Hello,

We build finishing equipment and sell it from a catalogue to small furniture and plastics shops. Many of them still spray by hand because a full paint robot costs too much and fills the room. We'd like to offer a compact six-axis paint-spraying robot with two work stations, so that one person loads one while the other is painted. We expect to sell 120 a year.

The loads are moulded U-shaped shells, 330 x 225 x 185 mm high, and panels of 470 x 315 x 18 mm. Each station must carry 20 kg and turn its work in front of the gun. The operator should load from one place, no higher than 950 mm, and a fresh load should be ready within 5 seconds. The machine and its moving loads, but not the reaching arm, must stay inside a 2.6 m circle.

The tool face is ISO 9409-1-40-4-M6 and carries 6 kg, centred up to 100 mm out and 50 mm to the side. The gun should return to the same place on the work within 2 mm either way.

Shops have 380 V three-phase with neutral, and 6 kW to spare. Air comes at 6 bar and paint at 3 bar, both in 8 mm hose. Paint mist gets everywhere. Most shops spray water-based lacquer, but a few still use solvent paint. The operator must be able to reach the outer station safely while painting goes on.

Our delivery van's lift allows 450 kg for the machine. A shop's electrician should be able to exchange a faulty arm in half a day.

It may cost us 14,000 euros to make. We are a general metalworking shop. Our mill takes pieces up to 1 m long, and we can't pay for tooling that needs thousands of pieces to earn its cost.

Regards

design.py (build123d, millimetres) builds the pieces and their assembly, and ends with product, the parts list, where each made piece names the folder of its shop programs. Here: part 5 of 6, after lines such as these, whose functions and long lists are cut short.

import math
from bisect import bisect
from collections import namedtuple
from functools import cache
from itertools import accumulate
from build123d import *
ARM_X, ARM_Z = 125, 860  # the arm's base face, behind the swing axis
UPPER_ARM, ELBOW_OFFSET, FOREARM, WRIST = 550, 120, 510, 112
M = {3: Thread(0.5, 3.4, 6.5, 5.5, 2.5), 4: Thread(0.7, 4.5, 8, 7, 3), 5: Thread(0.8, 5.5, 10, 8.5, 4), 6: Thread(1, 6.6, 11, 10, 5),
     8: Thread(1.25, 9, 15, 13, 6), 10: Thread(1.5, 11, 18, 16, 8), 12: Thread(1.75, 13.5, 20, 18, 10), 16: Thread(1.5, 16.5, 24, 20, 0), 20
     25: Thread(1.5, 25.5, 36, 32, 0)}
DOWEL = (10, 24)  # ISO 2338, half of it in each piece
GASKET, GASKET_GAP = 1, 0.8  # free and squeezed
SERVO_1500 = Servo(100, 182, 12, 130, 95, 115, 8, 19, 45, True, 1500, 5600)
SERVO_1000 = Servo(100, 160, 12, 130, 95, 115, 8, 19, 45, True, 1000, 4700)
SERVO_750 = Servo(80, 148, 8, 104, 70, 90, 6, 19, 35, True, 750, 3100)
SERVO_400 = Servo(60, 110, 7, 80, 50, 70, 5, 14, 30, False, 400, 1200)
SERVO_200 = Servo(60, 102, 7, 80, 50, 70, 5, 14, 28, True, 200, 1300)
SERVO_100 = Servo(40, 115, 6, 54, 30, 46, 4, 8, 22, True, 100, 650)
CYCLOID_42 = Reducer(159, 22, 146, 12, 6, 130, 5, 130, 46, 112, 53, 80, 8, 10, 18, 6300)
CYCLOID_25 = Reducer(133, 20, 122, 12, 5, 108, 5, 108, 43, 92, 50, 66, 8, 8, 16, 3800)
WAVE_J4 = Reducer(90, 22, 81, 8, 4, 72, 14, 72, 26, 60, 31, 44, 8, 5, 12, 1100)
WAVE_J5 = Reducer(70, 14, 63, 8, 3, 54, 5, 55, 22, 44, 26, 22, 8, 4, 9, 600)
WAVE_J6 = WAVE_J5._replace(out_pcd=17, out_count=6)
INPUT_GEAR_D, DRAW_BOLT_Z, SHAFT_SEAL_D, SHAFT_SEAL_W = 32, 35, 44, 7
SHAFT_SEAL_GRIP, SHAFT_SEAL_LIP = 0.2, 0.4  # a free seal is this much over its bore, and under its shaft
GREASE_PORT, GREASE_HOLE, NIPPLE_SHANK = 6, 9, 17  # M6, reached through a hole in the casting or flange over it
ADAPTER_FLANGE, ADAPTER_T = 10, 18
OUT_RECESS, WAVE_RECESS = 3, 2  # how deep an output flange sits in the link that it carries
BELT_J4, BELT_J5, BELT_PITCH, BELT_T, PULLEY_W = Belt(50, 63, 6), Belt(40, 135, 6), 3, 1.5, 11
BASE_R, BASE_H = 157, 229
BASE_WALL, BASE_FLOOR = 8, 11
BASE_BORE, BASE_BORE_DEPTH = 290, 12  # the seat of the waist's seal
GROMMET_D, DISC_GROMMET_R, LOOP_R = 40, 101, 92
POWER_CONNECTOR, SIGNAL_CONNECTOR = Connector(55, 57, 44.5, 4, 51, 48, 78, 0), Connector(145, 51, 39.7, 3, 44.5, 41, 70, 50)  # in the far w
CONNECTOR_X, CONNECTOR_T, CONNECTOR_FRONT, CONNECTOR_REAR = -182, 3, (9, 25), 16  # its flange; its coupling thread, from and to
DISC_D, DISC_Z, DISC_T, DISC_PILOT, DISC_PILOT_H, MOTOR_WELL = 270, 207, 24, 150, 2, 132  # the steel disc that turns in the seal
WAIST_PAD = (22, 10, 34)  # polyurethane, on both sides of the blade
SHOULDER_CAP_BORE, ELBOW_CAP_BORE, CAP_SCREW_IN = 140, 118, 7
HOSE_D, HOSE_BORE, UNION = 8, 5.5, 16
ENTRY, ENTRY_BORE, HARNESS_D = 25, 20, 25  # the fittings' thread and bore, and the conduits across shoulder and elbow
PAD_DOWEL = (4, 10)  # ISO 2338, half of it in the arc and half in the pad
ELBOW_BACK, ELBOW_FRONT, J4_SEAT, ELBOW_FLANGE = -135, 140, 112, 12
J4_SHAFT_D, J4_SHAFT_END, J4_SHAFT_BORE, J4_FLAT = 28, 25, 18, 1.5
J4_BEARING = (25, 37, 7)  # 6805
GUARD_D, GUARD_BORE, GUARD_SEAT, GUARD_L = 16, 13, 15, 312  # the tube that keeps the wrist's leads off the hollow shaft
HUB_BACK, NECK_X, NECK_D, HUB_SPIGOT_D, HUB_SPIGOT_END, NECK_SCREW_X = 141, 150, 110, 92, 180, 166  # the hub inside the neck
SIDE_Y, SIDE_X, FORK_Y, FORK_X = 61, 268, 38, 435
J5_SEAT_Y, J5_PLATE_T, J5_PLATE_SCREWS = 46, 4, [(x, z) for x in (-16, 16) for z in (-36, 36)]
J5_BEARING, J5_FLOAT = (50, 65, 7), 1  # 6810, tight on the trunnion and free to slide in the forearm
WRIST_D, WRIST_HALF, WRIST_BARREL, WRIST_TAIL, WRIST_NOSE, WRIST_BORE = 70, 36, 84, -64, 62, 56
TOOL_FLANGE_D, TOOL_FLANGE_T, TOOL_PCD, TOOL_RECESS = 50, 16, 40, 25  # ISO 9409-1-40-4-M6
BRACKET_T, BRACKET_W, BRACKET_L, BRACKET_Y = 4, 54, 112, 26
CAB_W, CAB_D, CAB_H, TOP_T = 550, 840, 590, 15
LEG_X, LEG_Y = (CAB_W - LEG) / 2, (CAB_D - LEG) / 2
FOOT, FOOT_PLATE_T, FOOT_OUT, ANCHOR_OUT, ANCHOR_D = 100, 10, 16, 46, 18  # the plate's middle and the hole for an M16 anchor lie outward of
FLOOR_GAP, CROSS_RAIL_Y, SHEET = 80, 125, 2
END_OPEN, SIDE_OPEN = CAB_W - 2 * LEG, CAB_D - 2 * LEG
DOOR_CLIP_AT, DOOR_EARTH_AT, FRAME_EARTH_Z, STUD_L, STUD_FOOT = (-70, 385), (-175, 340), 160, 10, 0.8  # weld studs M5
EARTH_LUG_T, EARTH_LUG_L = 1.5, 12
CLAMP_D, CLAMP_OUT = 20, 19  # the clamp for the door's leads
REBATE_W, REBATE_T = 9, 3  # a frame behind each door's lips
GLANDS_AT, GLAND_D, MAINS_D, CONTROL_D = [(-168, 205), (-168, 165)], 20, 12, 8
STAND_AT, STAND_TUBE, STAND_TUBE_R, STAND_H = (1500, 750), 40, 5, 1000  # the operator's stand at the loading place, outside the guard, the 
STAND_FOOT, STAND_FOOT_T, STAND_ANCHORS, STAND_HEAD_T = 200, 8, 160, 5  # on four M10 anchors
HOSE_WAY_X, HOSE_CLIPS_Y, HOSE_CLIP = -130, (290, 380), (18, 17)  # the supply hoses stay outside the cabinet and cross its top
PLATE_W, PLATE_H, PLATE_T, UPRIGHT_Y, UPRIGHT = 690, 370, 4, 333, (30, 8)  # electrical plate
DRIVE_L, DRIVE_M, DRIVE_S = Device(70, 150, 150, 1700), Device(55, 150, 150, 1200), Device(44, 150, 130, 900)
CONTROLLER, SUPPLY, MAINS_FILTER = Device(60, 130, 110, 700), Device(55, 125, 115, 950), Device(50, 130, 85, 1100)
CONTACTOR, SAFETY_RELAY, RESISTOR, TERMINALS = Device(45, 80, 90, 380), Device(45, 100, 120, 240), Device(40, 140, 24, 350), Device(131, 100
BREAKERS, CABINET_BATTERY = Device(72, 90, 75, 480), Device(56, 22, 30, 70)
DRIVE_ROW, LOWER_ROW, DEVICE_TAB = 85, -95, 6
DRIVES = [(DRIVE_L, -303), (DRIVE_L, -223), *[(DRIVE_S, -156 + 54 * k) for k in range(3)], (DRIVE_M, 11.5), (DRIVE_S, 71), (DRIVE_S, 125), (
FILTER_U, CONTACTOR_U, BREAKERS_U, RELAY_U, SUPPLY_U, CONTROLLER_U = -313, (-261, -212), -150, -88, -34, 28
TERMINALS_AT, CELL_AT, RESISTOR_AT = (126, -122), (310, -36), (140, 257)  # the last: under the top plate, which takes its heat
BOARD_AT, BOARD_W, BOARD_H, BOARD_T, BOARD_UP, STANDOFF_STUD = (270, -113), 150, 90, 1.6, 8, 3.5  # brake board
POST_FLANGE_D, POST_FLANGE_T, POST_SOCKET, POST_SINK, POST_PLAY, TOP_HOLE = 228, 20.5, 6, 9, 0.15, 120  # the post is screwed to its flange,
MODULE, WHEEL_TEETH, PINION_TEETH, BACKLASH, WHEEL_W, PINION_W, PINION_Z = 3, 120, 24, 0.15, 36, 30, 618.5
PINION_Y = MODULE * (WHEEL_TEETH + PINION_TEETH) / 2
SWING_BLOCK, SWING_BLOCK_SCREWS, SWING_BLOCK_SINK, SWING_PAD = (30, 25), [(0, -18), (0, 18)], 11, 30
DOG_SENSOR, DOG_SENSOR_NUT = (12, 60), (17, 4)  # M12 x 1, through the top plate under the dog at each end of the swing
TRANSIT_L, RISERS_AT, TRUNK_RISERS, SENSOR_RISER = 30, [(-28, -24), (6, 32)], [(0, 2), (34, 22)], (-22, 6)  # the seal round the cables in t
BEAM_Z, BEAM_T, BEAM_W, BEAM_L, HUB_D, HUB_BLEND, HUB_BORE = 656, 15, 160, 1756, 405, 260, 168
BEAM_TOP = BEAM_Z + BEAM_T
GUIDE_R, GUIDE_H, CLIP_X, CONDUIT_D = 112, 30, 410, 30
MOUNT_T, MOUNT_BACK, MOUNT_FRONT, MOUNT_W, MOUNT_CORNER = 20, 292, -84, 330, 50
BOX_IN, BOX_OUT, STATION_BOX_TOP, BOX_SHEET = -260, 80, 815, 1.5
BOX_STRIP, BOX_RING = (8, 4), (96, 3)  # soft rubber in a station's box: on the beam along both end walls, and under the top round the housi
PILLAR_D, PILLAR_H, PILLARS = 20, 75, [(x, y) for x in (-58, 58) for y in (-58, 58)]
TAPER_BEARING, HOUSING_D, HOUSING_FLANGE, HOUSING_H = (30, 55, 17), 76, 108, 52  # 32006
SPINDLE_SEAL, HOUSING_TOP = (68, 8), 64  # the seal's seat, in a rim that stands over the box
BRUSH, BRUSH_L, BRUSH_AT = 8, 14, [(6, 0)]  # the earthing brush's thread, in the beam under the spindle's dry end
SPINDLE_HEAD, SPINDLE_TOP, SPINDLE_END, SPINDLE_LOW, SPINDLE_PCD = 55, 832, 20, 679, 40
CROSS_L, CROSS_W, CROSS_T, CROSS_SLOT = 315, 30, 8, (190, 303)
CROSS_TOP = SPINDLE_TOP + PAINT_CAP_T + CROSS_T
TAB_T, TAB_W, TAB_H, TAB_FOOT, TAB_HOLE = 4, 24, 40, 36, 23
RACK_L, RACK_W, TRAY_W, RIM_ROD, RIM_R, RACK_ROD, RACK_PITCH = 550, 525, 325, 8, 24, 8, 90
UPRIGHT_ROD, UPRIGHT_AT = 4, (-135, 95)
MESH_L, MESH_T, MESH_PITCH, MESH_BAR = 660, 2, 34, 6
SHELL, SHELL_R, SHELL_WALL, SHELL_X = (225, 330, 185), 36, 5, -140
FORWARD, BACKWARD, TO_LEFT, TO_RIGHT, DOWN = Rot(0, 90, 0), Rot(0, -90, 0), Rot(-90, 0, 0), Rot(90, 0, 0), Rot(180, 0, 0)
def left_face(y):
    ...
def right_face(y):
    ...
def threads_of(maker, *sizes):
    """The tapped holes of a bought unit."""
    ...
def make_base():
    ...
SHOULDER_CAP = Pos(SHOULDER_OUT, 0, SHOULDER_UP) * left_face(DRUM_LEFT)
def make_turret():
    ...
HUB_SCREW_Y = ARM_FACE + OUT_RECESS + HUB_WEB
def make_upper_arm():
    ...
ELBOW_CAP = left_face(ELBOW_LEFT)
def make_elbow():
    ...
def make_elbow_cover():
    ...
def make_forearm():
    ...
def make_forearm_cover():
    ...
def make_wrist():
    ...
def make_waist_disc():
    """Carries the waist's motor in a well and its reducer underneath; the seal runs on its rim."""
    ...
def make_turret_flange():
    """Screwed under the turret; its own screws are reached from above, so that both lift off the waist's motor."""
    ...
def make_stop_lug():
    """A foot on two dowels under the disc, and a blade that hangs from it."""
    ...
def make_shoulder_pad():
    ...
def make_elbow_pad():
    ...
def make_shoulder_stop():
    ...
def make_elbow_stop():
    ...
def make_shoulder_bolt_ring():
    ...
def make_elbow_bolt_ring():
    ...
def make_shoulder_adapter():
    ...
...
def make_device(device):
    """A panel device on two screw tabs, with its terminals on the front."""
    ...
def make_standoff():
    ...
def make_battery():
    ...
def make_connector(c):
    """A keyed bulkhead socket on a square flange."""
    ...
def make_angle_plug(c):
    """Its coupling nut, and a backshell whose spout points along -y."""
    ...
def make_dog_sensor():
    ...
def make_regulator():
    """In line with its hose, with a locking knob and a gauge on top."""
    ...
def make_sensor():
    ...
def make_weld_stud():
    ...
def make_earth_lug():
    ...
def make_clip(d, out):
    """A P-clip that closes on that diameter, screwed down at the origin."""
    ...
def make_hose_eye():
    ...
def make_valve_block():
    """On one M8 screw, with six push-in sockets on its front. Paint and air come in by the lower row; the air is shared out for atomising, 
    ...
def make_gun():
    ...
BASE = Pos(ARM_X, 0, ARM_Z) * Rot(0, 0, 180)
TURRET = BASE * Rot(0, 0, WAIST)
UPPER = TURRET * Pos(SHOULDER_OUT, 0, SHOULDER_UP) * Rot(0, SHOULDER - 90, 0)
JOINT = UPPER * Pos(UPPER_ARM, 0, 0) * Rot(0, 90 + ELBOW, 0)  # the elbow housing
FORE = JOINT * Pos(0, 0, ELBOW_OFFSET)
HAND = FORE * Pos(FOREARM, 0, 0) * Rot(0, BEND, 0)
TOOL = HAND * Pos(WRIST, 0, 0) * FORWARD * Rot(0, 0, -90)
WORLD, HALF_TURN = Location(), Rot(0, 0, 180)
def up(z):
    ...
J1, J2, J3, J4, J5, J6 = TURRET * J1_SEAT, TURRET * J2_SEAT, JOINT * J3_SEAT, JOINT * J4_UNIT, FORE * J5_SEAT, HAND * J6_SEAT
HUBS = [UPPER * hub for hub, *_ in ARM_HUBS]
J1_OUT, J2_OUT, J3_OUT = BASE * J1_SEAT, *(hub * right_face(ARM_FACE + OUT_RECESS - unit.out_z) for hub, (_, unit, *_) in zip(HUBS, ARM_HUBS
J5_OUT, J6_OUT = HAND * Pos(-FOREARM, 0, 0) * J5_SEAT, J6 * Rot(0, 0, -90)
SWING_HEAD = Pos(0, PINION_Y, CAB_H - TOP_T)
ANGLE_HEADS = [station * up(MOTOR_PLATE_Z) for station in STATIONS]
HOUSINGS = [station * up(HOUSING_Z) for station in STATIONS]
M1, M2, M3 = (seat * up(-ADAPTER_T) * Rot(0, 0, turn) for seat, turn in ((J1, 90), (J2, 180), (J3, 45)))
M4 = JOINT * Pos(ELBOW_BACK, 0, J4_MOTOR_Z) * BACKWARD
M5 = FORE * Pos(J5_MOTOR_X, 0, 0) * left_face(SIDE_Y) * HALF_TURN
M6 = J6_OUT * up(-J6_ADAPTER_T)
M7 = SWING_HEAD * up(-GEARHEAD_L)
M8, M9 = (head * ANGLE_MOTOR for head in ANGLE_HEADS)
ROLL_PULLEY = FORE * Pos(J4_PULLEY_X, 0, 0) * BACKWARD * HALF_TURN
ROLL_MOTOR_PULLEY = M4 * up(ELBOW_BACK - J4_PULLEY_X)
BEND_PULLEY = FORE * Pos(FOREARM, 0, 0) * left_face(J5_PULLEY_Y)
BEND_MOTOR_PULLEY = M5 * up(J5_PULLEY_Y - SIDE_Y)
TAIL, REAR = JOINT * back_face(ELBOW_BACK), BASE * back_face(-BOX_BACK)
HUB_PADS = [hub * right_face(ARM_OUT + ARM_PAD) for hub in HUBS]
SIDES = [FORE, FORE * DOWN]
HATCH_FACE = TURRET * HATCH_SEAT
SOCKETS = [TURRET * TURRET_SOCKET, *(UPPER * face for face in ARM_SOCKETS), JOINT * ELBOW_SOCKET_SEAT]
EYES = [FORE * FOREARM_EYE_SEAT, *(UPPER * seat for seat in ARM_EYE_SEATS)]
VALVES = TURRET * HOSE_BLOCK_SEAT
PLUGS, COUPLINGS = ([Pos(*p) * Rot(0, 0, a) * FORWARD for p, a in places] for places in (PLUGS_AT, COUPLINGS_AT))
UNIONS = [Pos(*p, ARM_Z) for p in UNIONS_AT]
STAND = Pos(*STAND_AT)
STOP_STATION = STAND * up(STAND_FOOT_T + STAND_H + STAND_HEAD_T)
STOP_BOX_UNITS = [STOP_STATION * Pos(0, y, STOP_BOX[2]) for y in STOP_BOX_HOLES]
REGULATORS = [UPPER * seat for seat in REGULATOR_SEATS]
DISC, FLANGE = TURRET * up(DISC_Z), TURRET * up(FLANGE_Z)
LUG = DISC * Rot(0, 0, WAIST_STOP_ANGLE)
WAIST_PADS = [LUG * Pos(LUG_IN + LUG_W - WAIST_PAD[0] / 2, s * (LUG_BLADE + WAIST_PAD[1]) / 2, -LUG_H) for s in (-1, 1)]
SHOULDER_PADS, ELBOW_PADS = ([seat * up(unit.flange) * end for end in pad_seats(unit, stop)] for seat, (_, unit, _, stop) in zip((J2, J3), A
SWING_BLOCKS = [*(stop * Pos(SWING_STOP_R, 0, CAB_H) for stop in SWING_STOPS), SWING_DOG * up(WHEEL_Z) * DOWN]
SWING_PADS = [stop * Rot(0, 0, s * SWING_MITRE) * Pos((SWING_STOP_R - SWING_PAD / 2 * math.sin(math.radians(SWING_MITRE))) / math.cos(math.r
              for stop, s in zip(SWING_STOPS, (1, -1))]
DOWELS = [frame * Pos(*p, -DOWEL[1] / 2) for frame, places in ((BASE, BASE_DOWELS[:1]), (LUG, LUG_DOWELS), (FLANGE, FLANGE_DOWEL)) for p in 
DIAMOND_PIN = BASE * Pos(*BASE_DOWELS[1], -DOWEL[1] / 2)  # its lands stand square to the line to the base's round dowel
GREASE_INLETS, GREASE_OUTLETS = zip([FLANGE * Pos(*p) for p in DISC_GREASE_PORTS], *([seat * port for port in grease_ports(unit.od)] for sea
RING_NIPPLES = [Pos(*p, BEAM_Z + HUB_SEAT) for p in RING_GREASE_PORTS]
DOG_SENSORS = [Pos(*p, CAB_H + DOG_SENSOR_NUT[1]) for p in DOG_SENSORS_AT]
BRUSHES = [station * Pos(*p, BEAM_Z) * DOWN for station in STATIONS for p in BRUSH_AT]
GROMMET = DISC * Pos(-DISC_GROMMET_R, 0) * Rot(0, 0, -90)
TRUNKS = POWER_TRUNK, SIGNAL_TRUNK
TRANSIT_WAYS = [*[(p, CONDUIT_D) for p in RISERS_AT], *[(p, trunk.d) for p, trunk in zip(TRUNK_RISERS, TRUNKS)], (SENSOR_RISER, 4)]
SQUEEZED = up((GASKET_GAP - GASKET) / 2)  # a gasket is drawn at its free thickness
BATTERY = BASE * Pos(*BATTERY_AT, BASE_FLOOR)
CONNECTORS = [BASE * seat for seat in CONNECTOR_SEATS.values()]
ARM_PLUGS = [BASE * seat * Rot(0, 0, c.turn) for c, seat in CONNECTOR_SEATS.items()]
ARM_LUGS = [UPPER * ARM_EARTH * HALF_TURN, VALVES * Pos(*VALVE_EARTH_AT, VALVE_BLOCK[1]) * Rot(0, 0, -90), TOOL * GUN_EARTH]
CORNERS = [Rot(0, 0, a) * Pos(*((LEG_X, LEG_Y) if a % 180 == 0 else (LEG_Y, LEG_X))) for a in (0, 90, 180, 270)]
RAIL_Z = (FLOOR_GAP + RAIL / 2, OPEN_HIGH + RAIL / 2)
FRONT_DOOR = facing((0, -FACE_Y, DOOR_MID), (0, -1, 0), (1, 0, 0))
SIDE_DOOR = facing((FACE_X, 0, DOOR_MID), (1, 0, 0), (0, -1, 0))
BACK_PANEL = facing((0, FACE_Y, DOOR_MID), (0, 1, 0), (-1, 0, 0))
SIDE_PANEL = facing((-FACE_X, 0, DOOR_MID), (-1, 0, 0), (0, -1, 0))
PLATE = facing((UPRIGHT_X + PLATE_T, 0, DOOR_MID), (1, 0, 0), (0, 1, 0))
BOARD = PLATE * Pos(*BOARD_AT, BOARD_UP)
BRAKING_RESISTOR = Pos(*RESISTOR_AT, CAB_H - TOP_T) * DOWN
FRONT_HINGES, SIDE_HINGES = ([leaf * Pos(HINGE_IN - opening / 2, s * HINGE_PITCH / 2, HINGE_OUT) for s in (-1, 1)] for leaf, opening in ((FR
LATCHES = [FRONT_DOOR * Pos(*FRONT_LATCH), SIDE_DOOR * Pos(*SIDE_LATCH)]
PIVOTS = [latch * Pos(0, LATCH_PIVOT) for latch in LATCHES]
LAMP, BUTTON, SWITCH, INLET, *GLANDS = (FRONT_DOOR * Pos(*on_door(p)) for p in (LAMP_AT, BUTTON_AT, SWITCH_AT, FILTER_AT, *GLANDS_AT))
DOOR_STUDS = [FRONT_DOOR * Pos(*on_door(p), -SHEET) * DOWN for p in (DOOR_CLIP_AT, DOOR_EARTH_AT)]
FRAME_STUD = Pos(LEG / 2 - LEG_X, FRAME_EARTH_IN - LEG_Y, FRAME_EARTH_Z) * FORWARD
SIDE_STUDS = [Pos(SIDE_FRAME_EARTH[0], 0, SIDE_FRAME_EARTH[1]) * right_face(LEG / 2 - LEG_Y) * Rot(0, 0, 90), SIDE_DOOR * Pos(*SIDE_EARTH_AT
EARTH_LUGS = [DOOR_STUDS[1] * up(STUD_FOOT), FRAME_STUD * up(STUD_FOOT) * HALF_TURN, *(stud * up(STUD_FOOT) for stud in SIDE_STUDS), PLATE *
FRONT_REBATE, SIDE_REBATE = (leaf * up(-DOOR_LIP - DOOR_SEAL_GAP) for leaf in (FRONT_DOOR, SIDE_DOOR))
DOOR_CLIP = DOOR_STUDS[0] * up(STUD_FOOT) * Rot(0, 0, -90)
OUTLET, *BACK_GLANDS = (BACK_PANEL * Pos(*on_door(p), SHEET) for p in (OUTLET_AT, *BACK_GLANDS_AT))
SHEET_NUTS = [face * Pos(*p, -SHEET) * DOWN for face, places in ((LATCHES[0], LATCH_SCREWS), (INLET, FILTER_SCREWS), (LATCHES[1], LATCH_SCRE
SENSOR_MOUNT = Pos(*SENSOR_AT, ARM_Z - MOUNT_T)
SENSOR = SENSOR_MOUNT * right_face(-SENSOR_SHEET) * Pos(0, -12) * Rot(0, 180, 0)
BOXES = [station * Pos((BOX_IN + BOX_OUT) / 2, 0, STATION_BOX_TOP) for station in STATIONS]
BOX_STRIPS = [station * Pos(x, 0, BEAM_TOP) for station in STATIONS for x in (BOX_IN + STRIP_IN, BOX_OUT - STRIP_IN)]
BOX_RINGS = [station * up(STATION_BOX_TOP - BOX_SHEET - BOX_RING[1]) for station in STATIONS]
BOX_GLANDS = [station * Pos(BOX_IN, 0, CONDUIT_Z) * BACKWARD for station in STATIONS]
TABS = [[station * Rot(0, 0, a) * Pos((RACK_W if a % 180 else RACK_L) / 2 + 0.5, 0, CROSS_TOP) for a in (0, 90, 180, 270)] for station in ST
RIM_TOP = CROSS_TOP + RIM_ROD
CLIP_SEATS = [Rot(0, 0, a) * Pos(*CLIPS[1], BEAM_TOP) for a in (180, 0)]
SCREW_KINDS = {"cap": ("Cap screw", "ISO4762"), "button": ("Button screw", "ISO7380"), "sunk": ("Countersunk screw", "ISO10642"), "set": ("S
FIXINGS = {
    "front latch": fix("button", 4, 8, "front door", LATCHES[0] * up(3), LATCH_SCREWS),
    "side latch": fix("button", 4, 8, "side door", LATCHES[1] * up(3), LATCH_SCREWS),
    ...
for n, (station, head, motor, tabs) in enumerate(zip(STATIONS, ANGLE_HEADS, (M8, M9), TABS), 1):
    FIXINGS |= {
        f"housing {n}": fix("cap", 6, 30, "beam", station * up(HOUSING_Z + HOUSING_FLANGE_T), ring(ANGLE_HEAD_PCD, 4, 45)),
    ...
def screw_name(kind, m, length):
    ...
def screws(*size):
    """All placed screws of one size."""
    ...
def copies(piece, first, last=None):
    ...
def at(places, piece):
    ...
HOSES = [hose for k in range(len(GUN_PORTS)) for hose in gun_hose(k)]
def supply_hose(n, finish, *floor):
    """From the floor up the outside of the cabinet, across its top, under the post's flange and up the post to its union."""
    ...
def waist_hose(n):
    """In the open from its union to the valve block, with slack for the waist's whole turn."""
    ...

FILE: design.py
HOSES += [supply_hose(0, "#d2773c rubber", (610, 508), (431, 605), (255, 774), (109, 999), (-60, 1130), (-150, 880)), supply_hose(1, "#dcdccf plastic", (-126, 567)), waist_hose(0), waist_hose(1)]


if __name__ == "__main__":
    taper_seats = [housing * seat for housing in HOUSINGS for seat in (up(TAPER_BEARING[2]) * DOWN, up(HOUSING_H - TAPER_BEARING[2]))]
    roll_bearing, bend_bearing = FORE * Pos(J4_BEARING_X, 0, 0) * FORWARD, FORE * Pos(FOREARM, 0, 0) * right_face(J5_SEAT_Y)
    assembly = Compound(children=[
        *at([corner * up(FOOT_PLATE_T + LEG_L / 2) * HALF_TURN for corner in CORNERS], make_leg()),  # Leg
        *at(CORNERS, make_foot()),  # Foot
        *at([Pos(0, s * LEG_Y, z) * FORWARD for z in RAIL_Z for s in (-1, 1)], make_end_rail()),  # End rail
        *at([Pos(s * LEG_X, 0, z) * TO_LEFT * Rot(0, 0, 90) for z in RAIL_Z for s in (-1, 1)], make_side_rail()),  # Side rail
        *at([Pos(0, s * CROSS_RAIL_Y, RAIL_Z[1]) * FORWARD for s in (-1, 1)], make_cross_rail()),  # Cross rail
        *at([PLATE * Pos(s * UPRIGHT_Y, 0, -PLATE_T) for s in (-1, 1)], make_upright()),  # Upright
        FRONT_REBATE * up(-REBATE_T) * make_front_rebate(),  # Front rebate-1
        SIDE_REBATE * up(-REBATE_T) * make_side_rebate(),  # Side rebate-1
        FRONT_REBATE * make_door_seal(END_OPEN),  # Front door seal-1
        SIDE_REBATE * make_door_seal(SIDE_OPEN),  # Side door seal-1
        up(FLOOR_GAP - SHEET) * make_floor(),  # Floor-1
        SIDE_PANEL * make_side_panel(),  # Side panel-1
        BACK_PANEL * make_back_panel(),  # Back panel-1
        up(CAB_H - TOP_T) * make_top_plate(),  # Top plate-1
        up(CAB_H - TRANSIT_L) * make_grommet(TOP_HOLE, TRANSIT_L, *TRANSIT_WAYS),  # Cable transit-1
        up(CAB_H) * make_shroud(),  # Shroud-1
        FRONT_DOOR * make_front_door(),  # Front door-1
        SIDE_DOOR * make_side_door(),  # Side door-1
        *at(FRONT_HINGES, make_hinge_half(True, 1)),  # Left hinge pin
        *at(FRONT_HINGES, make_hinge_half(False, 1)),  # Left hinge barrel
        *at(SIDE_HINGES, make_hinge_half(True, -1)),  # Right hinge pin
        *at(SIDE_HINGES, make_hinge_half(False, -1)),  # Right hinge barrel
        *at(LATCHES, make_latch_body()),  # Latch body
        *at(PIVOTS, make_latch_handle()),  # Latch handle
        *at(PIVOTS, make_latch_tongue()),  # Latch tongue
        LAMP * make_panel_unit(26, 16, 45),  # Power lamp-1
        BUTTON * make_panel_unit(24, 12, 45),  # Start button-1
        STAND * make_stand_foot(),  # Stand foot-1
        STAND * up(STAND_FOOT_T + STAND_H / 2) * make_stand_post(),  # Stand post-1
        STOP_STATION * up(-STAND_HEAD_T) * make_stand_head(),  # Stand head-1
        STOP_STATION * make_stop_box(),  # Stop box-1
        STOP_BOX_UNITS[0] * make_panel_unit(40, 28, 45),  # Emergency stop-1
        STOP_BOX_UNITS[1] * make_panel_unit(24, 12, 45),  # Cycle button-1
        STOP_BOX_UNITS[2] * make_panel_unit(24, 12, 45),  # Reset button-1
        STOP_BOX_UNITS[3] * make_key_switch(),  # Mode switch-1
        STOP_BOX_UNITS[4] * make_key_switch(),  # Brake selector-1
        STOP_BOX_UNITS[5] * make_panel_unit(24, 12, 45),  # Release button-1
        *at([seat * up(-SHEET) * DOWN for seat in (LAMP, BUTTON)], make_nut(22, 27, 6)),  # Panel nut
        SWITCH * make_switch_plate(),  # Switch plate-1
        SWITCH * make_switch_knob(),  # Switch knob-1
        SWITCH * up(-SHEET) * make_switch_block(),  # Main switch-1
        INLET * make_filter(True),  # Filter fan-1
        OUTLET * make_filter(False),  # Outlet filter-1
        GLANDS[0] * make_gland(GLAND_D, MAINS_D),  # Mains gland-1
        *at([GLANDS[1], *BACK_GLANDS], make_gland(GLAND_D, CONTROL_D)),  # Cable gland
        *at([seat * up(-SHEET) * DOWN for seat in GLANDS + BACK_GLANDS], make_nut(GLAND_D, 24, 5)),  # Gland nut
        *at([Pos(*p, CAB_H) * Rot(0, 0, 90) for p in HOSE_CLIPS], make_clip(*HOSE_CLIP)),  # Hose clip
        *at(UNIONS, make_union()),  # Hose union
        *at(COUPLINGS, make_plug(20, 50)),  # Hose coupling
        *at(SHEET_NUTS, make_clinch_nut()),  # Clinch nut
        *at([*DOOR_STUDS, FRAME_STUD, *SIDE_STUDS], make_weld_stud()),  # Weld stud
        *at([DOOR_CLIP * up(2), *(lug * up(EARTH_LUG_T) for lug in EARTH_LUGS)], make_nut(5, 8, 4.7)),  # Nut M5

        *at(EARTH_LUGS + ARM_LUGS, make_earth_lug()),  # Earth lug
        PLUGS[0] * make_plug(56, 120),  # Mains plug-1
        PLUGS[1] * make_plug(26, 56),  # Pendant plug-1
        PLUGS[2] * make_plug(26, 56),  # Fence plug-1
        PLATE * make_electrical_plate(),  # Electrical plate-1
        *at([PLATE * Pos(u, DRIVE_ROW) for device, u in DRIVES if device == DRIVE_L], make_device(DRIVE_L)),  # Large drive
        *at([PLATE * Pos(u, DRIVE_ROW) for device, u in DRIVES if device == DRIVE_M], make_device(DRIVE_M)),  # Middle drive
        *at([PLATE * Pos(u, DRIVE_ROW) for device, u in DRIVES if device == DRIVE_S], make_device(DRIVE_S)),  # Small drive
        PLATE * Pos(BREAKERS_U, LOWER_ROW) * make_device(BREAKERS),  # Circuit breakers-1
        PLATE * Pos(*CELL_AT) * make_device(CABINET_BATTERY),  # Cabinet battery-1
        BRAKING_RESISTOR * make_device(RESISTOR),  # Braking resistor-1
        PLATE * Pos(FILTER_U, LOWER_ROW) * make_device(MAINS_FILTER),  # Mains filter-1
        *at([PLATE * Pos(u, LOWER_ROW) for u in CONTACTOR_U], make_device(CONTACTOR)),  # Contactor
        PLATE * Pos(RELAY_U, LOWER_ROW) * make_device(SAFETY_RELAY),  # Safety relay-1
        PLATE * Pos(SUPPLY_U, LOWER_ROW) * make_device(SUPPLY),  # Power supply-1
        PLATE * Pos(CONTROLLER_U, LOWER_ROW) * make_device(CONTROLLER),  # Motion controller-1
        PLATE * Pos(*TERMINALS_AT) * make_device(TERMINALS),  # Terminal strip-1
        *at([PLATE * Pos(*p) for p in BOARD_POSTS], make_standoff()),  # Standoff
        BOARD * make_brake_board(),  # Brake board-1
        up(CAB_H) * make_post_flange(),  # Post flange-1
        up(POST_Z) * make_post(),  # Post-1
        up(CAB_H + POST_FLANGE_T) * make_slewing_ring(False),  # Slewing inner ring-1
        up(CAB_H + POST_FLANGE_T) * make_slewing_ring(True),  # Slewing outer ring-1
        SWING_HEAD * make_planetary_case(),  # Planetary case-1
        SWING_HEAD * Rot(0, 0, 180 / PINION_TEETH) * make_planetary_carrier(),  # Planetary carrier-1
        M7 * make_planetary_sun(),  # Planetary sun-1
        Pos(0, PINION_Y, PINION_Z) * Rot(0, 0, 180 / PINION_TEETH) * make_pinion(),  # Pinion-1
        Pos(0, PINION_Y, PINION_Z + PINION_W - PINION_SINK) * make_sleeve(PINION_WASHER[0], M[8].clear, PINION_WASHER[1]),  # Shaft end washer-1
        up(CAB_H) * make_pinion_hood(),  # Pinion hood-1
        up(WHEEL_Z) * make_swing_wheel(),  # Swing wheel-1
        *at(SWING_BLOCKS, make_swing_block()),  # Swing block
        *at(SWING_PADS, make_pad(SWING_BLOCK[0], SWING_PAD, SWING_BLOCK[1])),  # Swing pad
        *at(DOG_SENSORS, make_dog_sensor()),  # End sensor
        *at([Pos(*p, z) for z in (CAB_H, CAB_H - TOP_T - DOG_SENSOR_NUT[1]) for p in DOG_SENSORS_AT], make_nut(DOG_SENSOR[0], *DOG_SENSOR_NUT)),  # Sensor nut
        up(BEAM_Z) * make_beam(),  # Beam-1
        *at([Pos(*p, BEAM_TOP) for p in GUIDES], make_sleeve(24, 8.4, GUIDE_H)),  # Conduit guide
        *at(CLIP_SEATS, make_clip(CONDUIT_D, CLIPS[1][1])),  # Conduit clip
        DOOR_CLIP * make_clip(CLAMP_D, CLAMP_OUT),  # Cable clamp-1
        up(ARM_Z - MOUNT_T) * make_mounting_plate(),  # Mounting plate-1
        *at(DOWELS, make_dowel(*DOWEL)),  # Dowel
        DIAMOND_PIN * make_diamond_pin(*DOWEL),  # Diamond pin-1
        SENSOR_MOUNT * make_sensor_bracket(),  # Sensor bracket-1
        SENSOR * make_sensor(),  # Half-turn sensor-1
        *at([station * Pos(*p, BEAM_TOP) for station in STATIONS for p in PILLARS], make_pillar()),  # Pillar
        *at(ANGLE_HEADS, make_motor_plate()),  # Motor plate
        *at(ANGLE_HEADS, make_angle_case()),  # Angle gearhead case
        *at(ANGLE_HEADS, make_angle_output()),  # Angle gearhead output
        *at((M8, M9), make_angle_input()),  # Angle gearhead input
        *at(HOUSINGS, make_spindle_housing()),  # Spindle housing
        *at(taper_seats, make_taper_ring(True)),  # Taper bearing cup
        *at(taper_seats, make_taper_ring(False)),  # Taper bearing cone
        *at(HOUSINGS, make_spindle()),  # Spindle
        *at([housing * up(HOUSING_H) for housing in HOUSINGS], make_lip_seal(SPINDLE_HEAD, *SPINDLE_SEAL)),  # Spindle seal
        *at(BRUSHES, make_brush()),  # Earthing brush
        *at(HOUSINGS, make_locknut()),  # Locknut
        *at(HOUSINGS, make_parallel_key()),  # Spindle key
        *at(BOXES, make_end_box()),  # End box
        *at(BOX_RINGS, make_sleeve(BOX_RING[0], HOUSING_D - SHAFT_SEAL_GRIP, BOX_RING[1])),  # Box ring
        *at(BOX_STRIPS, make_pad(BOX_STRIP[0], BEAM_W, BOX_STRIP[1])),  # Box strip
        *at(BOX_GLANDS, make_gland(CONDUIT_D + 2)),  # Conduit fitting
        *at([seat * up(-BOX_SHEET) * DOWN for seat in BOX_GLANDS], make_nut(CONDUIT_D + 2, 38, 6)),  # Conduit nut
        *at([station * up(SPINDLE_TOP) for station in STATIONS], make_paint_cap()),  # Paint cap
        *at([station * up(CROSS_TOP - CROSS_T) for station in STATIONS], make_cross()),  # Cross
        *at(TABS[0] + TABS[1], make_stop_tab()),  # Stop tab
        *at([tab * Pos(TAB_HOLE, 0, -CROSS_T) * DOWN for tab in TABS[0] + TABS[1]], make_stop_nut()),  # Stop nut M6
        STATIONS[0] * up(RIM_TOP - RIM_ROD / 2) * make_rack_rim(),  # Rack rim-1
        *at([STATIONS[0] * Pos((k - 2.5) * RACK_PITCH, -RACK_W / 2, RIM_TOP + RACK_ROD / 2) * TO_LEFT for k in range(6)], make_rack_rod()),  # Rack rod
        *at([STATIONS[0] * Pos(UPRIGHT_AT[0], s * UPRIGHT_AT[1], RIM_TOP + RACK_ROD) for s in (-1, 1)], make_rack_pin()),  # Rack pin
        STATIONS[0] * Pos(SHELL_X, 0, RIM_TOP + RACK_ROD) * make_shell_workpiece(),  # Shell workpiece-1
        STATIONS[1] * up(RIM_TOP - RIM_ROD / 2) * make_tray_rim(),  # Tray rim-1
        STATIONS[1] * up(RIM_TOP) * make_tray_mesh(),  # Tray mesh-1
        STATIONS[1] * up(RIM_TOP + MESH_T) * make_panel_workpiece(),  # Panel workpiece-1
        *at((M1, M7), make_stator(SERVO_1000)),  # Stator 1000 W
        *at((M1, M7), make_brake(SERVO_1000)),  # Brake 1000 W
        *at((M1, M7), make_encoder(SERVO_1000)),  # Encoder 1000 W
        *at((M1, M7), make_rotor(SERVO_1000)),  # Rotor 1000 W
        M2 * make_stator(SERVO_1500),  # Stator 1500 W-1
        M2 * make_brake(SERVO_1500),  # Brake 1500 W-1
        M2 * make_encoder(SERVO_1500),  # Encoder 1500 W-1
        M2 * make_rotor(SERVO_1500),  # Rotor 1500 W-1
        M3 * make_stator(SERVO_750),  # Stator 750 W-1
        M3 * make_brake(SERVO_750),  # Brake 750 W-1
        M3 * make_encoder(SERVO_750),  # Encoder 750 W-1
        M3 * make_rotor(SERVO_750),  # Rotor 750 W-1
        M4 * make_stator(SERVO_200),  # Stator 200 W-1
        M4 * make_brake(SERVO_200),  # Brake 200 W-1
        M4 * make_encoder(SERVO_200),  # Encoder 200 W-1
        M4 * make_rotor(SERVO_200),  # Rotor 200 W-1
        *at((M5, M6), make_stator(SERVO_100)),  # Stator 100 W
        *at((M5, M6), make_brake(SERVO_100)),  # Brake 100 W
        *at((M5, M6), make_encoder(SERVO_100)),  # Encoder 100 W
        *at((M5, M6), make_rotor(SERVO_100)),  # Rotor 100 W
        *at((M8, M9), make_stator(SERVO_400)),  # Stator 400 W
        *at((M8, M9), make_encoder(SERVO_400)),  # Encoder 400 W
        *at((M8, M9), make_rotor(SERVO_400)),  # Rotor 400 W
        BASE * make_base(),  # Base-1
        CONNECTORS[0] * make_connector(POWER_CONNECTOR),  # Power connector-1
        CONNECTORS[1] * make_connector(SIGNAL_CONNECTOR),  # Signal connector-1
        ARM_PLUGS[0] * make_angle_plug(POWER_CONNECTOR),  # Power plug-1
        ARM_PLUGS[1] * make_angle_plug(SIGNAL_CONNECTOR),  # Signal plug-1
        BATTERY * make_battery(),  # Encoder battery-1
        GROMMET * make_grommet(GROMMET_D, BASE_FLOOR, *[((trunk.offset, 0), trunk.d) for trunk in TRUNKS]),  # Trunk grommet-1
        REAR * SQUEEZED * make_rear_gasket(),  # Rear gasket-1
        REAR * up(GASKET_GAP) * make_rear_cover(),  # Rear cover-1
        *at((J1, J2), make_cycloid_case(CYCLOID_42)),  # Large reducer case
        *at((J1_OUT, J2_OUT), make_cycloid_output(CYCLOID_42)),  # Large reducer output
        *at((M1 * up(ADAPTER_T), M2 * up(ADAPTER_T)), make_input_gear(SERVO_1000)),  # Large reducer input gear
        J3 * make_cycloid_case(CYCLOID_25),  # Small reducer case-1
        J3_OUT * make_cycloid_output(CYCLOID_25),  # Small reducer output-1
        M3 * up(ADAPTER_T) * make_input_gear(SERVO_750),  # Small reducer input gear-1
        *at([seat * up(5 - ADAPTER_T) for seat in (J1, J2, J3)], make_sleeve(SHAFT_SEAL_D + SHAFT_SEAL_GRIP, INPUT_GEAR_D - SHAFT_SEAL_LIP, SHAFT_SEAL_W)),  # Shaft seal
        DISC * make_waist_disc(),  # Waist disc-1
        BASE * up(BASE_H - BASE_BORE_DEPTH) * make_lip_seal(DISC_D, BASE_BORE, BASE_BORE_DEPTH),  # Waist seal-1
        LUG * make_stop_lug(),  # Stop lug-1
        *at(WAIST_PADS, make_pad(*WAIST_PAD)),  # Waist pad
        FLANGE * make_turret_flange(),  # Turret flange-1
        *at([*GREASE_INLETS, *RING_NIPPLES], make_nipple()),  # Grease nipple
        TURRET * make_turret(),  # Turret-1
        HATCH_FACE * SQUEEZED * make_hatch_gasket(),  # Hatch gasket-1
        HATCH_FACE * up(GASKET_GAP) * make_hatch_cover(),  # Hatch cover-1
        *at(SOCKETS[:2] + SOCKETS[3:], make_socket()),  # Harness fitting
        SOCKETS[2] * make_socket(angled=True),  # Angled harness fitting-1
        VALVES * make_valve_block(),  # Valve block-1
        J2 * make_shoulder_adapter(),  # Shoulder adapter-1
        J2 * up(CYCLOID_42.flange) * make_shoulder_stop(),  # Shoulder stop-1
        *at(SHOULDER_PADS, make_shoulder_pad()),  # Shoulder pad
        TURRET * SHOULDER_CAP * make_shoulder_cap(),  # Shoulder cap-1
        TURRET * SHOULDER_CAP * up(GROOVE_Z) * make_o_ring(SHOULDER_CAP_BORE - 2 * GROOVE_DEPTH),  # Shoulder O-ring-1
        UPPER * make_upper_arm(),  # Upper arm-1
        HUBS[0] * right_face(HUB_SCREW_Y) * make_shoulder_bolt_ring(),  # Shoulder bolt ring-1
        HUBS[1] * right_face(HUB_SCREW_Y) * make_elbow_bolt_ring(),  # Elbow bolt ring-1
        *at([pad * SQUEEZED for pad in HUB_PADS], make_hub_gasket()),  # Hub gasket
        *at([pad * up(GASKET_GAP) for pad in HUB_PADS], make_hub_cover()),  # Hub cover
        JOINT * make_elbow(),  # Elbow housing-1
        J3 * make_elbow_adapter(),  # Elbow adapter-1
        J3 * up(CYCLOID_25.flange) * make_elbow_stop(),  # Elbow stop-1
        *at(ELBOW_PADS, make_elbow_pad()),  # Elbow pad
        *at([pad * up(-PAD_DOWEL[1] / 2) for pad in SHOULDER_PADS + ELBOW_PADS], make_dowel(*PAD_DOWEL)),  # Pad dowel
        JOINT * ELBOW_CAP * make_elbow_cap(),  # Elbow cap-1
        JOINT * ELBOW_CAP * up(GROOVE_Z) * make_o_ring(ELBOW_CAP_BORE - 2 * GROOVE_DEPTH),  # Elbow O-ring-1
        TAIL * SQUEEZED * make_elbow_gasket(),  # Elbow gasket-1
        JOINT * Pos(ELBOW_BACK - GASKET_GAP, 0, 0) * make_elbow_cover(),  # Elbow cover-1
        TAIL * make_roll_bearing_plate(),  # Roll bearing plate-1
        TAIL * make_roll_plate(),  # Roll motor plate-1
        FORE * Pos(J4_SHAFT_X, 0, 0) * FORWARD * make_roll_shaft(),  # Hollow shaft-1
        roll_bearing * make_bearing_ring(J4_BEARING, True),  # Roll bearing outer ring-1
        roll_bearing * make_bearing_ring(J4_BEARING, False),  # Roll bearing inner ring-1
        ROLL_PULLEY * make_pulley(BELT_J4, J4_SHAFT_END, J4_BEARING_X - J4_PULLEY_X),  # Roll pulley-1
        ROLL_MOTOR_PULLEY * make_pulley(BELT_J4, SERVO_200.shaft),  # Roll motor pulley-1
        ROLL_MOTOR_PULLEY * make_belt(BELT_J4),  # Roll belt-1
        J4 * make_wave_case(WAVE_J4, 34),  # Roll unit case-1
        J4 * make_flexspline(WAVE_J4, 22),  # Roll flexspline-1
        J4 * make_wave_generator(WAVE_J4, 34, -24),  # Roll wave generator-1
        FORE * Pos(HUB_BACK, 0, 0) * FORWARD * Rot(0, 0, 180) * make_forearm_hub(),  # Forearm hub-1
        FORE * Pos(HUB_BACK + WAVE_RECESS + HUB_WEB_T - GUARD_L, 0, 0) * FORWARD * make_guard_tube(),  # Guard tube-1
        FORE * make_forearm(),  # Forearm-1
        *at([side * left_face(SIDE_Y) * SQUEEZED for side in SIDES], make_forearm_gasket()),  # Forearm gasket
        *at(SIDES, make_forearm_cover()),  # Forearm cover
        *at(EYES, make_hose_eye()),  # Hose eye
        *at(REGULATORS, make_regulator()),  # Air regulator
        M5 * make_bend_plate(),  # Bend motor plate-1
        *at((BEND_PULLEY, BEND_MOTOR_PULLEY), make_pulley(BELT_J5, SERVO_100.shaft)),  # Bend pulley
        BEND_MOTOR_PULLEY * HALF_TURN * make_belt(BELT_J5),  # Bend belt-1
        J5 * make_wave_case(WAVE_J5, SERVO_100.shaft),  # Bend unit case-1
        J5_OUT * make_flexspline(WAVE_J5),  # Bend flexspline-1
        J5 * make_wave_generator(WAVE_J5, SERVO_100.shaft, -22),  # Bend wave generator-1
        bend_bearing * make_bearing_ring(J5_BEARING, True),  # Bend bearing outer ring-1
        bend_bearing * make_bearing_ring(J5_BEARING, False),  # Bend bearing inner ring-1
        HAND * make_wrist(),  # Wrist body-1
        HAND * right_face(WRIST_HALF - WAVE_RECESS) * make_trunnion(),  # Trunnion-1
        J6 * make_wrist_adapter(),  # Wrist adapter-1
        J6 * make_wave_case(WAVE_J6, 16),  # Flange unit case-1
        J6_OUT * make_flexspline(WAVE_J6, 8),  # Flange flexspline-1
        J6_OUT * make_wave_generator(WAVE_J6, 16, -5),  # Flange wave generator-1
        TOOL * up(-TOOL_FLANGE_T) * make_tool_flange(),  # Tool flange-1
        TOOL * Pos(0, -TOOL_PCD / 2, -6) * make_dowel(6, 10),  # Tool dowel-1
        TOOL * make_gun_bracket(),  # Gun bracket-1
        TOOL * up(BRACKET_T) * make_locating_sleeve(),  # Locating sleeve-1
        TOOL * make_gun(),  # Spray gun-1
        *screws("button", 4, 6),  # Button screw M4x6
        *screws("button", 4, 8),  # Button screw M4x8
        *screws("button", 4, 10),  # Button screw M4x10
        *screws("button", 5, 8),  # Button screw M5x8
        *screws("button", 5, 12),  # Button screw M5x12
        *screws("button", 6, 10),  # Button screw M6x10
        *screws("button", 6, 12),  # Button screw M6x12
        *screws("button", 6, 20),  # Button screw M6x20
        *screws("button", 8, 16),  # Button screw M8x16
        *screws("button", 8, 20),  # Button screw M8x20
        *screws("cap", 3, 6),  # Cap screw M3x6
        *screws("cap", 3, 8),  # Cap screw M3x8
        *screws("cap", 3, 14),  # Cap screw M3x14
        *screws("cap", 3, 20),  # Cap screw M3x20
        *screws("cap", 3, 30),  # Cap screw M3x30
        *screws("cap", 4, 8),  # Cap screw M4x8
        *screws("cap", 4, 10),  # Cap screw M4x10
        *screws("cap", 4, 12),  # Cap screw M4x12
        *screws("cap", 4, 14),  # Cap screw M4x14
        *screws("cap", 4, 16),  # Cap screw M4x16
        *screws("cap", 4, 30),  # Cap screw M4x30
        *screws("cap", 5, 12),  # Cap screw M5x12
        *screws("cap", 5, 16),  # Cap screw M5x16
        *screws("cap", 5, 20),  # Cap screw M5x20
        *screws("cap", 5, 40),  # Cap screw M5x40
        *screws("cap", 5, 55),  # Cap screw M5x55
        *screws("cap", 6, 10),  # Cap screw M6x10
        *screws("cap", 6, 16),  # Cap screw M6x16
        *screws("cap", 6, 20),  # Cap screw M6x20
        *screws("cap", 6, 30),  # Cap screw M6x30
        *screws("cap", 6, 35),  # Cap screw M6x35
        *screws("cap", 6, 45),  # Cap screw M6x45
        *screws("cap", 6, 60),  # Cap screw M6x60
        *screws("cap", 8, 12),  # Cap screw M8x12
        *screws("cap", 8, 20),  # Cap screw M8x20
        *screws("cap", 8, 25),  # Cap screw M8x25
        *screws("cap", 8, 30),  # Cap screw M8x30
        *screws("cap", 8, 35),  # Cap screw M8x35
        *screws("cap", 8, 40),  # Cap screw M8x40
        *screws("cap", 8, 65),  # Cap screw M8x65
        *screws("cap", 10, 25),  # Cap screw M10x25
        *screws("cap", 10, 35),  # Cap screw M10x35
        *screws("cap", 12, 30),  # Cap screw M12x30
        *screws("set", 4, 10),  # Set screw M4x10
        *screws("set", 6, 6),  # Set screw M6x6
        *screws("set", 8, 8),  # Set screw M8x8
        *screws("sunk", 6, 20),  # Countersunk screw M6x20
    ])

    BLUE, BLACK, WHITE, STEEL, DARK = "#1747a6 paint", "#101312 paint", "#e4e7df paint", "steel", "blackened steel"
    S355, PU = "structural steel S355", "TPE"
    S235, DC01, A356, AL, AL_SHEET, C45, NBR = "mild steel S235", "steel DC01", "aluminium A356", "aluminium 6061-T6", "aluminium 5052-H32", "steel C45", "rubber NBR"
    MADE = {
        (S235, BLACK): ["Leg", "Foot", "End rail", "Side rail", "Cross rail", "Upright", "Front rebate", "Side rebate", "Top plate", "Stand foot", "Stand post", "Stand head"],
        (S355, BLACK): ["Rack rim", "Rack rod"], (S355, WHITE): ["Cross"],
        (DC01, BLACK): ["Floor", "Side panel", "Back panel", "Shroud", "Front door", "Side door", "Pinion hood"],
        (S235, WHITE): ["Post flange", "Post", "Beam", "Mounting plate", "Sensor bracket", "Stop tab"],
        (DC01, WHITE): ["End box"], (AL, WHITE): ["Paint cap"], (AL_SHEET, WHITE): ["Gun bracket"],
        (S355, "#85846f paint"): ["Tray rim", "Tray mesh", "Rack pin"],
        (S235, "zinc steel"): ["Pillar", "Motor plate", "Swing block", "Roll motor plate", "Bend motor plate"],
        (S355, "zinc steel"): ["Shoulder stop", "Elbow stop", "Shoulder bolt ring", "Elbow bolt ring"], (S235, STEEL): ["Guard tube"], ("aluminium 1050-H14", "aluminium"): ["Shoulder pad", "Elbow pad"],
        (C45, STEEL): ["Spindle", "Swing wheel", "Waist disc", "Shoulder adapter", "Elbow adapter", "Hollow shaft", "Trunnion"],
        (C45, DARK): ["Tool flange"], (C45, BLUE): ["Wrist adapter"], ("alloy steel 42CrMo4", STEEL): ["Pinion", "Stop lug"],
        ("galvanised steel DX51D", "zinc steel"): ["Electrical plate"], ("FR4", "green plastic"): ["Brake board"], ("cast iron", BLUE): ["Base"],
        (A356, BLUE): ["Turret", "Upper arm", "Elbow housing", "Elbow cover", "Forearm", "Forearm cover", "Wrist body"],
        (AL, BLUE): ["Turret flange", "Shoulder cap", "Elbow cap", "Forearm hub"], (AL_SHEET, BLUE): ["Rear cover", "Hatch cover", "Hub cover"], (AL, "aluminium"): ["Spindle housing", "Roll bearing plate"],
        (NBR, "black rubber"): ["Hatch gasket", "Rear gasket", "Hub gasket", "Elbow gasket", "Forearm gasket"],
    }
    pieces = {name: {"folder": name.lower().replace(" ", "_"), "material": material, "finish": finish} for (material, finish), names in MADE.items() for name in names}
    pieces |= {screw_name(*f[:3]): {"bought": f"{SCREW_KINDS[f.kind][1]} M{f.m}x{f.length}", "finish": DARK} for f in FIXINGS.values()}

    def thread(male, d, pitch, z0, z1):
        return [{"male": male, "d": d, "pitch": pitch, "from": (0, 0, z0), "to": (0, 0, z1)}]

    def buy(what, material, finish, *parts):
        """parts: name, grams and, if it has any, threads."""
        for name, grams, *threads in parts:
            pieces[name] = {"bought": what, "material": material, "finish": finish, "grams": round(grams, 1)} | ({"threads": threads[0]} if threads else {})

    def with_holes(name, grams, maker, *sizes):
        return name, grams, threads_of(maker, *sizes)

    # Each part of a bought unit is given one material and its share of the unit's mass
    for s in (SERVO_1500, SERVO_1000, SERVO_750, SERVO_400, SERVO_200, SERVO_100):
        what = f"AC servo motor {s.watts} W 220 V 3000 rpm, {s.frame} flange, 17-bit absolute encoder" + ", 24 V brake" * s.brake
        buy(what, AL, "#1b1c1e paint", (f"Stator {s.watts} W", s.grams * (0.52 if s.brake else 0.7)), *[(f"Brake {s.watts} W", 0.2 * s.grams)] * s.brake)
        buy(what, "PBT-GF30", "#a3241c plastic", (f"Encoder {s.watts} W", 0.06 * s.grams))
        buy(what, C45, STEEL, with_holes(f"Rotor {s.watts} W", s.grams * (0.22 if s.brake else 0.24), make_rotor, s))
    # The reducers' faces are sealed with liquid gasket, which isn't drawn
    for size, r, model in (("Large", CYCLOID_42, "42N, 412 N m"), ("Small", CYCLOID_25, "25N, 245 N m")):
        buy(f"two-stage cycloidal reducer size {model}, 121:1, with angular-contact bearings and seal", "bearing steel 100Cr6", STEEL, (f"{size} reducer case", 0.38 * r.grams),
            with_holes(f"{size} reducer output", 0.58 * r.grams, make_cycloid_output, r), (f"{size} reducer input gear", 0.04 * r.grams))
    for axis, r, model in (("Roll", WAVE_J4, "size 20 hollow, 80:1, 44 N m"), ("Bend", WAVE_J5, "size 20 flat with input shaft, 80:1, 24 N m"), ("Flange", WAVE_J6, "size 20 flat, 50:1, 17 N m")):
        buy(f"strain wave reducer {model}, with crossed-roller bearing and output seal", "bearing steel 100Cr6", DARK, (f"{axis} unit case", 0.52 * r.grams),
            with_holes(f"{axis} flexspline", 0.33 * r.grams, make_flexspline, r), (f"{axis} wave generator", 0.15 * r.grams))
    buy("planetary gearbox 115, 40:1, 230 N m", C45, STEEL, with_holes("Planetary case", 5200, make_planetary_case), with_holes("Planetary carrier", 2400, make_planetary_carrier), ("Planetary sun", 320))

    buy("right-angle hypoid gearbox 80, 50:1, 60 N m, hollow output 20", C45, "aluminium", with_holes("Angle gearhead case", 1500, make_angle_case), ("Angle gearhead output", 750), ("Angle gearhead input", 150))
    buy("four-point slewing bearing 174 x 292 x 46, sealed, with two M6 grease ports in the outer ring's face", "alloy steel 42CrMo4", STEEL, ("Slewing inner ring", 5700), with_holes("Slewing outer ring", 7300, make_slewing_ring, True))
    buy("taper roller bearing 32006 X, 30 x 55 x 17", "bearing steel 100Cr6", STEEL, ("Taper bearing cup", 78), ("Taper bearing cone", 92))
    buy("ball bearing 6810-2RS C3, 50 x 65 x 7", "bearing steel 100Cr6", STEEL, ("Bend bearing outer ring", 30), ("Bend bearing inner ring", 22))
    buy("ball bearing 6805-2RS, 25 x 37 x 7", "bearing steel 100Cr6", STEEL, ("Roll bearing outer ring", 13), ("Roll bearing inner ring", 9))
    buy("timing pulley HTD 3M, 50 teeth, bore 25", AL, "aluminium", with_holes("Roll pulley", 40, make_pulley, BELT_J4, J4_SHAFT_END, 4))
    buy("timing pulley HTD 3M, 50 teeth, bore 14", AL, "aluminium", with_holes("Roll motor pulley", 46, make_pulley, BELT_J4, SERVO_200.shaft))
    buy("timing pulley HTD 3M, 40 teeth, bore 8", AL, "aluminium", with_holes("Bend pulley", 32, make_pulley, BELT_J5, SERVO_100.shaft))
    buy("timing belt HTD 276-3M-6", "rubber CR", "black rubber", ("Roll belt", 4))
    buy("timing belt HTD 390-3M-6", "rubber CR", "black rubber", ("Bend belt", 6))
    buy("radial shaft seal 32 x 44 x 7, NBR", NBR, "black rubber", ("Shaft seal", 9))
    buy("radial shaft seal DIN 3760 55 x 68 x 8, NBR, greased", NBR, "black rubber", ("Spindle seal", 18))
    buy("radial shaft seal DIN 3760 270 x 290 x 12, NBR, greased", NBR, "black rubber", ("Waist seal", 150))
    buy("extended grease nipple M6 x 1", S235, "zinc steel", ("Grease nipple", 9, thread(True, GREASE_PORT, 1, 0, -6)))
    buy("sprung carbon earthing brush in an M8 holder", "brass C360", "brass", ("Earthing brush", 10, thread(True, BRUSH, 1.25, 0, -BRUSH_L)))
    buy("locating sleeve 25 x 19 x 9 with collar 28 x 2, hardened", "bearing steel 100Cr6", STEEL, ("Locating sleeve", 20))
    buy("diamond-head dowel pin 10 x 24, shank m6, head g6, hardened and ground", "bearing steel 100Cr6", STEEL, ("Diamond pin", 11))
    buy("locknut KMK 6, M30 x 1.5, with its own locking screw", C45, STEEL, ("Locknut", 50, thread(False, 30, 1.5, 0, -LOCKNUT_H)))
    buy("parallel key DIN 6885 A 6 x 6 x 40", C45, STEEL, ("Spindle key", 11))
    buy("shaft end washer 34 x 9 x 3", C45, DARK, ("Shaft end washer", 20))
    for name, size, grams in (("Waist pad", "22 x 34 x 10", 9), ("Swing pad", "30 x 25 x 30", 27)):
        buy(f"buffer block {size}, polyurethane 90 Shore A", PU, "#c8741c plastic", (name, grams))
    buy("self-adhesive EPDM foam seal 8 x 5, frame 429 x 394", "foam", "black rubber", ("Front door seal", 10))
    buy("self-adhesive EPDM foam seal 8 x 5, frame 719 x 394", "foam", "black rubber", ("Side door seal", 14))
    buy("self-adhesive soft NBR ring 96 x 76 x 3", NBR, "black rubber", ("Box ring", 10))
    buy("self-adhesive soft NBR strip 8 x 4 x 160", NBR, "black rubber", ("Box strip", 6))
    buy("split round cable transit 120 x 30, gas-tight, for five cables", NBR, "black rubber", ("Cable transit", 340))
    buy("split grommet 40 x 11, for cables of 16 and 12", NBR, "black rubber", ("Trunk grommet", 13))
    buy("spacer 24 x 8.4 x 30", "acetal (POM)", "#3c403e plastic", ("Conduit guide", 17))
    buy("weld stud ISO 13918 PT M5 x 10", S235, "copper", ("Weld stud", 1.6, thread(True, 5, 0.8, STUD_FOOT, STUD_L)))
    buy("earth ring lug M5 with captive toothed lock washer", "brass C260", "brass", ("Earth lug", 2))
    buy("P-clip 30", S235, "white plastic", ("Conduit clip", 18))
    buy("rubber-lined cable clamp 20", S235, "zinc steel", ("Cable clamp", 12))
    buy("P-clip 18", S235, "black plastic", ("Hose clip", 10))
    buy("bulkhead union M16 x 1.5, push-in for 8 mm hose, 10 bar", "stainless steel 303", STEEL, ("Hose union", 50, thread(True, UNION, 1.5, 0, UNION_ENDS[0] + 8)))
    buy("quick coupling for an 8 mm hose, 10 bar", "stainless steel 303", STEEL, ("Hose coupling", 60))
    buy("conduit fitting M32 x 1.5 with keyed 12-pole connector, 250 V 10 A", "PA6", "black plastic", ("Conduit fitting", 45, thread(True, 32, 1.5, 0, -10)))
    buy("locknut M32 x 1.5", "PA6", "black plastic", ("Conduit nut", 5, thread(False, 32, 1.5, 0, 6)))
    buy("cable gland M20 x 1.5, for 5 to 9", "PA6", "black plastic", ("Cable gland", 10, thread(True, 20, 1.5, 0, -10)))
    buy("cable gland M20 x 1.5, for 10 to 14", "PA6", "black plastic", ("Mains gland", 10, thread(True, 20, 1.5, 0, -10)))
    buy("mains plug IEC 60309, 3P+N+E, 400 V 16 A", "PA6", "black plastic", ("Mains plug", 150))
    buy("round keyed plug, 19 poles, for the teach pendant", "zinc", DARK, ("Pendant plug", 60))
    buy("round keyed plug, 8 poles, for the fence's gate switch and light curtain", "zinc", DARK, ("Fence plug", 60))
    buy("locknut M20 x 1.5", "PA6", "black plastic", ("Gland nut", 2, thread(False, 20, 1.5, 0, 5)))
    buy("ring nut M22 x 1", "PA6", "black plastic", ("Panel nut", 2, thread(False, 22, 1, 0, 6)))
    buy("conduit fitting M25 x 1.5, bore 20, for 25 mm conduit, IP67", "zinc", DARK, ("Harness fitting", 70, thread(True, ENTRY, 1.5, 0, -SOCKET_THREAD)))
    buy("right-angle conduit fitting M25 x 1.5, bore 20, for 25 mm conduit, IP67", "zinc", DARK, ("Angled harness fitting", 120, thread(True, ENTRY, 1.5, 0, -SOCKET_THREAD)))
    for name, c, what, grams in (("Power", POWER_CONNECTOR, "32-7, 35 poles, 500 V 13 and 23 A", 150), ("Signal", SIGNAL_CONNECTOR, "28-21, 37 poles, 500 V 13 A", 115)):
        buy(f"sealed keyed bulkhead connector MIL-DTL-5015 {what}", AL, DARK, (f"{name} connector", grams, thread(True, c.shell, 1.41, *CONNECTOR_FRONT)))
        buy(f"sealed keyed right-angle plug MIL-DTL-5015 {what}, with cable clamp", AL, DARK, (f"{name} plug", 2 * grams, thread(False, c.shell, 1.41, *CONNECTOR_FRONT)))
    buy("encoder battery 3.6 V in its case, with fuse, blocking diode and keyed plug", "ABS", "black plastic", with_holes("Encoder battery", 70, make_battery))
    buy("in-line air pressure regulator 0.5 to 7 bar, 400 l/min, with gauge, locking knob and push-in sockets for 8 mm hose", AL, "aluminium", ("Air regulator", 110))
    buy("fail-safe inductive sensor M12 x 1, 24 V, range 4, two outputs", "brass C360", "chrome", ("End sensor", 35, thread(True, DOG_SENSOR[0], 1, 0, -DOG_SENSOR[1])))
    buy("sensor nut M12 x 1 with sealing face", "brass C360", "chrome", ("Sensor nut", 4, thread(False, DOG_SENSOR[0], 1, 0, DOG_SENSOR_NUT[1])))
    buy("hose eye 24 on an M5 stud", "stainless steel 304", DARK, ("Hose eye", 14, thread(True, 5, 0.8, 0, -6)))
    buy("valve block with two push-in inlets and four outlets for 8 mm hose, and trigger valve 24 V 3 W", AL, "aluminium", with_holes("Valve block", 220, make_valve_block))
    buy("automatic air spray gun, nozzle 1.3, 0.6 MPa", AL, "aluminium", with_holes("Spray gun", 460, make_gun))
    buy("photoelectric sensor 24 V, range 150", "PBT-GF30", "black plastic", ("Half-turn sensor", 20))
    buy("weld-on lift-off hinge 12 x 64, left", S235, BLACK, ("Left hinge pin", 50), ("Left hinge barrel", 40))
    buy("weld-on lift-off hinge 12 x 64, right", S235, BLACK, ("Right hinge pin", 50), ("Right hinge barrel", 40))
    buy("key-locked quarter-turn panel latch 28 x 100 with detent", "zinc", "chrome", ("Latch body", 130), with_holes("Latch handle", 80, make_latch_handle))
    buy("latch tongue 70 with ramp", S235, "zinc steel", ("Latch tongue", 35))
    buy("LED panel lamp 22, green, 24 V", "PC", "#35e08c plastic", ("Power lamp", 20, thread(True, 22, 1, 0, -12)))
    buy("push button 22, 24 V 3 A", "PA6", "#2c302e plastic", ("Start button", 35, thread(True, 22, 1, 0, -12)))
    operator_box = "six-way operator's box with emergency stop (two NC contacts), three push buttons (the release with two NO contacts), two-way and eight-way key switch, 24 V 3 A"
    buy(operator_box, "PC", "#e6c53a plastic", with_holes("Stop box", 480, make_stop_box))
    for name, finish, grams in (("Emergency stop", "#c0281e", 55), ("Cycle button", "#2f9e4f", 35), ("Reset button", "#2457c5", 35), ("Release button", "#2c302e", 45)):
        buy(operator_box, "PA6", f"{finish} plastic", (name, grams))
    buy(operator_box, "zinc", "chrome", ("Mode switch", 80), ("Brake selector", 90))
    buy("rotary handle for main switch, with detent", "PA6", "#e6c53a plastic", ("Switch plate", 40))
    buy("rotary handle for main switch, with detent", "PA6", "#c0281e plastic", ("Switch knob", 30))
    buy("main switch 3-pole 400 V 32 A with neutral and earth terminals", "PA6-GF30 V0", "grey plastic", with_holes("Main switch", 190, make_switch_block))
    buy("filter fan 148, 24 V 6 W", "ABS V0", "#161918 plastic", ("Filter fan", 480))
    buy("outlet filter 148", "ABS V0", "#161918 plastic", ("Outlet filter", 160))
    buy("hex standoff M3 x 8, male and female", "brass C360", "brass", ("Standoff", 2, thread(True, 3, 0.5, 0, -STANDOFF_STUD) + threads_of(make_standoff)))
    for name, what, device in (("Large drive", "servo drive 1.5 kW 220 V, 11.6 A, 32 A peak, EtherCAT, safe torque off", DRIVE_L), ("Middle drive", "servo drive 750 W 220 V, 5.5 A, 17 A peak, EtherCAT, safe torque off", DRIVE_M),
                               ("Small drive", "servo drive 400 W 220 V, 2.8 A, 10 A peak, EtherCAT, safe torque off", DRIVE_S), ("Mains filter", "three-phase mains filter 400 V 20 A", MAINS_FILTER),
                               ("Contactor", "four-pole contactor 400 V 25 A with mirror contact, coil 24 V", CONTACTOR),
                               ("Safety relay", "configurable safety relay 24 V, 20 inputs, four safe outputs of 2 A", SAFETY_RELAY),
                               ("Power supply", "power supply 220 V to 24 V 10 A", SUPPLY), ("Motion controller", "nine-axis motion controller 24 V, EtherCAT, 16 inputs and outputs", CONTROLLER),
                               ("Circuit breakers", "four one-pole circuit breakers on a rail, three C16 and one C4", BREAKERS),
                               ("Cabinet battery", "encoder battery 3.6 V in its case, with fuse, blocking diode and screw tabs", CABINET_BATTERY),
                               ("Terminal strip", "25 four-tier terminals 5.2 wide on a rail, 100 ways, 500 V 20 A", TERMINALS), ("Braking resistor", "braking resistor 50 ohm 200 W with thermal cut-out", RESISTOR)):
        buy(what, AL if device == RESISTOR else "PC-ABS V0", "aluminium" if device in (RESISTOR, MAINS_FILTER, SUPPLY) else "#4a4f55 plastic", (name, device.grams))
    buy("workpiece: moulded U-shaped shell", "ABS", "#5a3a2a plastic", ("Shell workpiece", 1100))
    buy("workpiece: furniture panel", "MDF", "#f4f4ec paint", ("Panel workpiece", 1900))
    pieces["Shell workpiece"]["prop"] = pieces["Panel workpiece"]["prop"] = True
    pieces["Spindle"]["threads"] = thread(True, 30, 1.5, *SPINDLE_THREAD)
    pieces |= {"Nut M5": {"bought": "ISO4032 M5"}, "Clinch nut": {"bought": "CLINCH M4"}, "Stop nut M6": {"bought": "ISO7040 M6"}, "Tool dowel": {"bought": "ISO2338 6x10"}, "Dowel": {"bought": "ISO2338 10x24"},
               "Pad dowel": {"bought": "ISO2338 4x10"}, "Shoulder O-ring": {"bought": "ORING 137x2", "material": NBR}, "Elbow O-ring": {"bought": "ORING 115x2", "material": NBR}}

    def one(*names):
        return [f"{name}-1" for name in names]

    def servo(s, n=1):
        """The fixed parts of a motor."""
        return [f"{part} {s.watts} W-{n}" for part in ("Stator", "Encoder", "Brake")[:2 + s.brake]]

    def rotor(s, n=1):
        return f"Rotor {s.watts} W-{n}"

    def station_copies(n, *names):
        return [f"{name}-{n}" for name in names]

    RACK, TRAY = ["Rack rim-1", *copies("Rack rod", 1, 6), *copies("Rack pin", 1, 2)], one("Tray rim", "Tray mesh")
    bodies = {
        "frame": [],
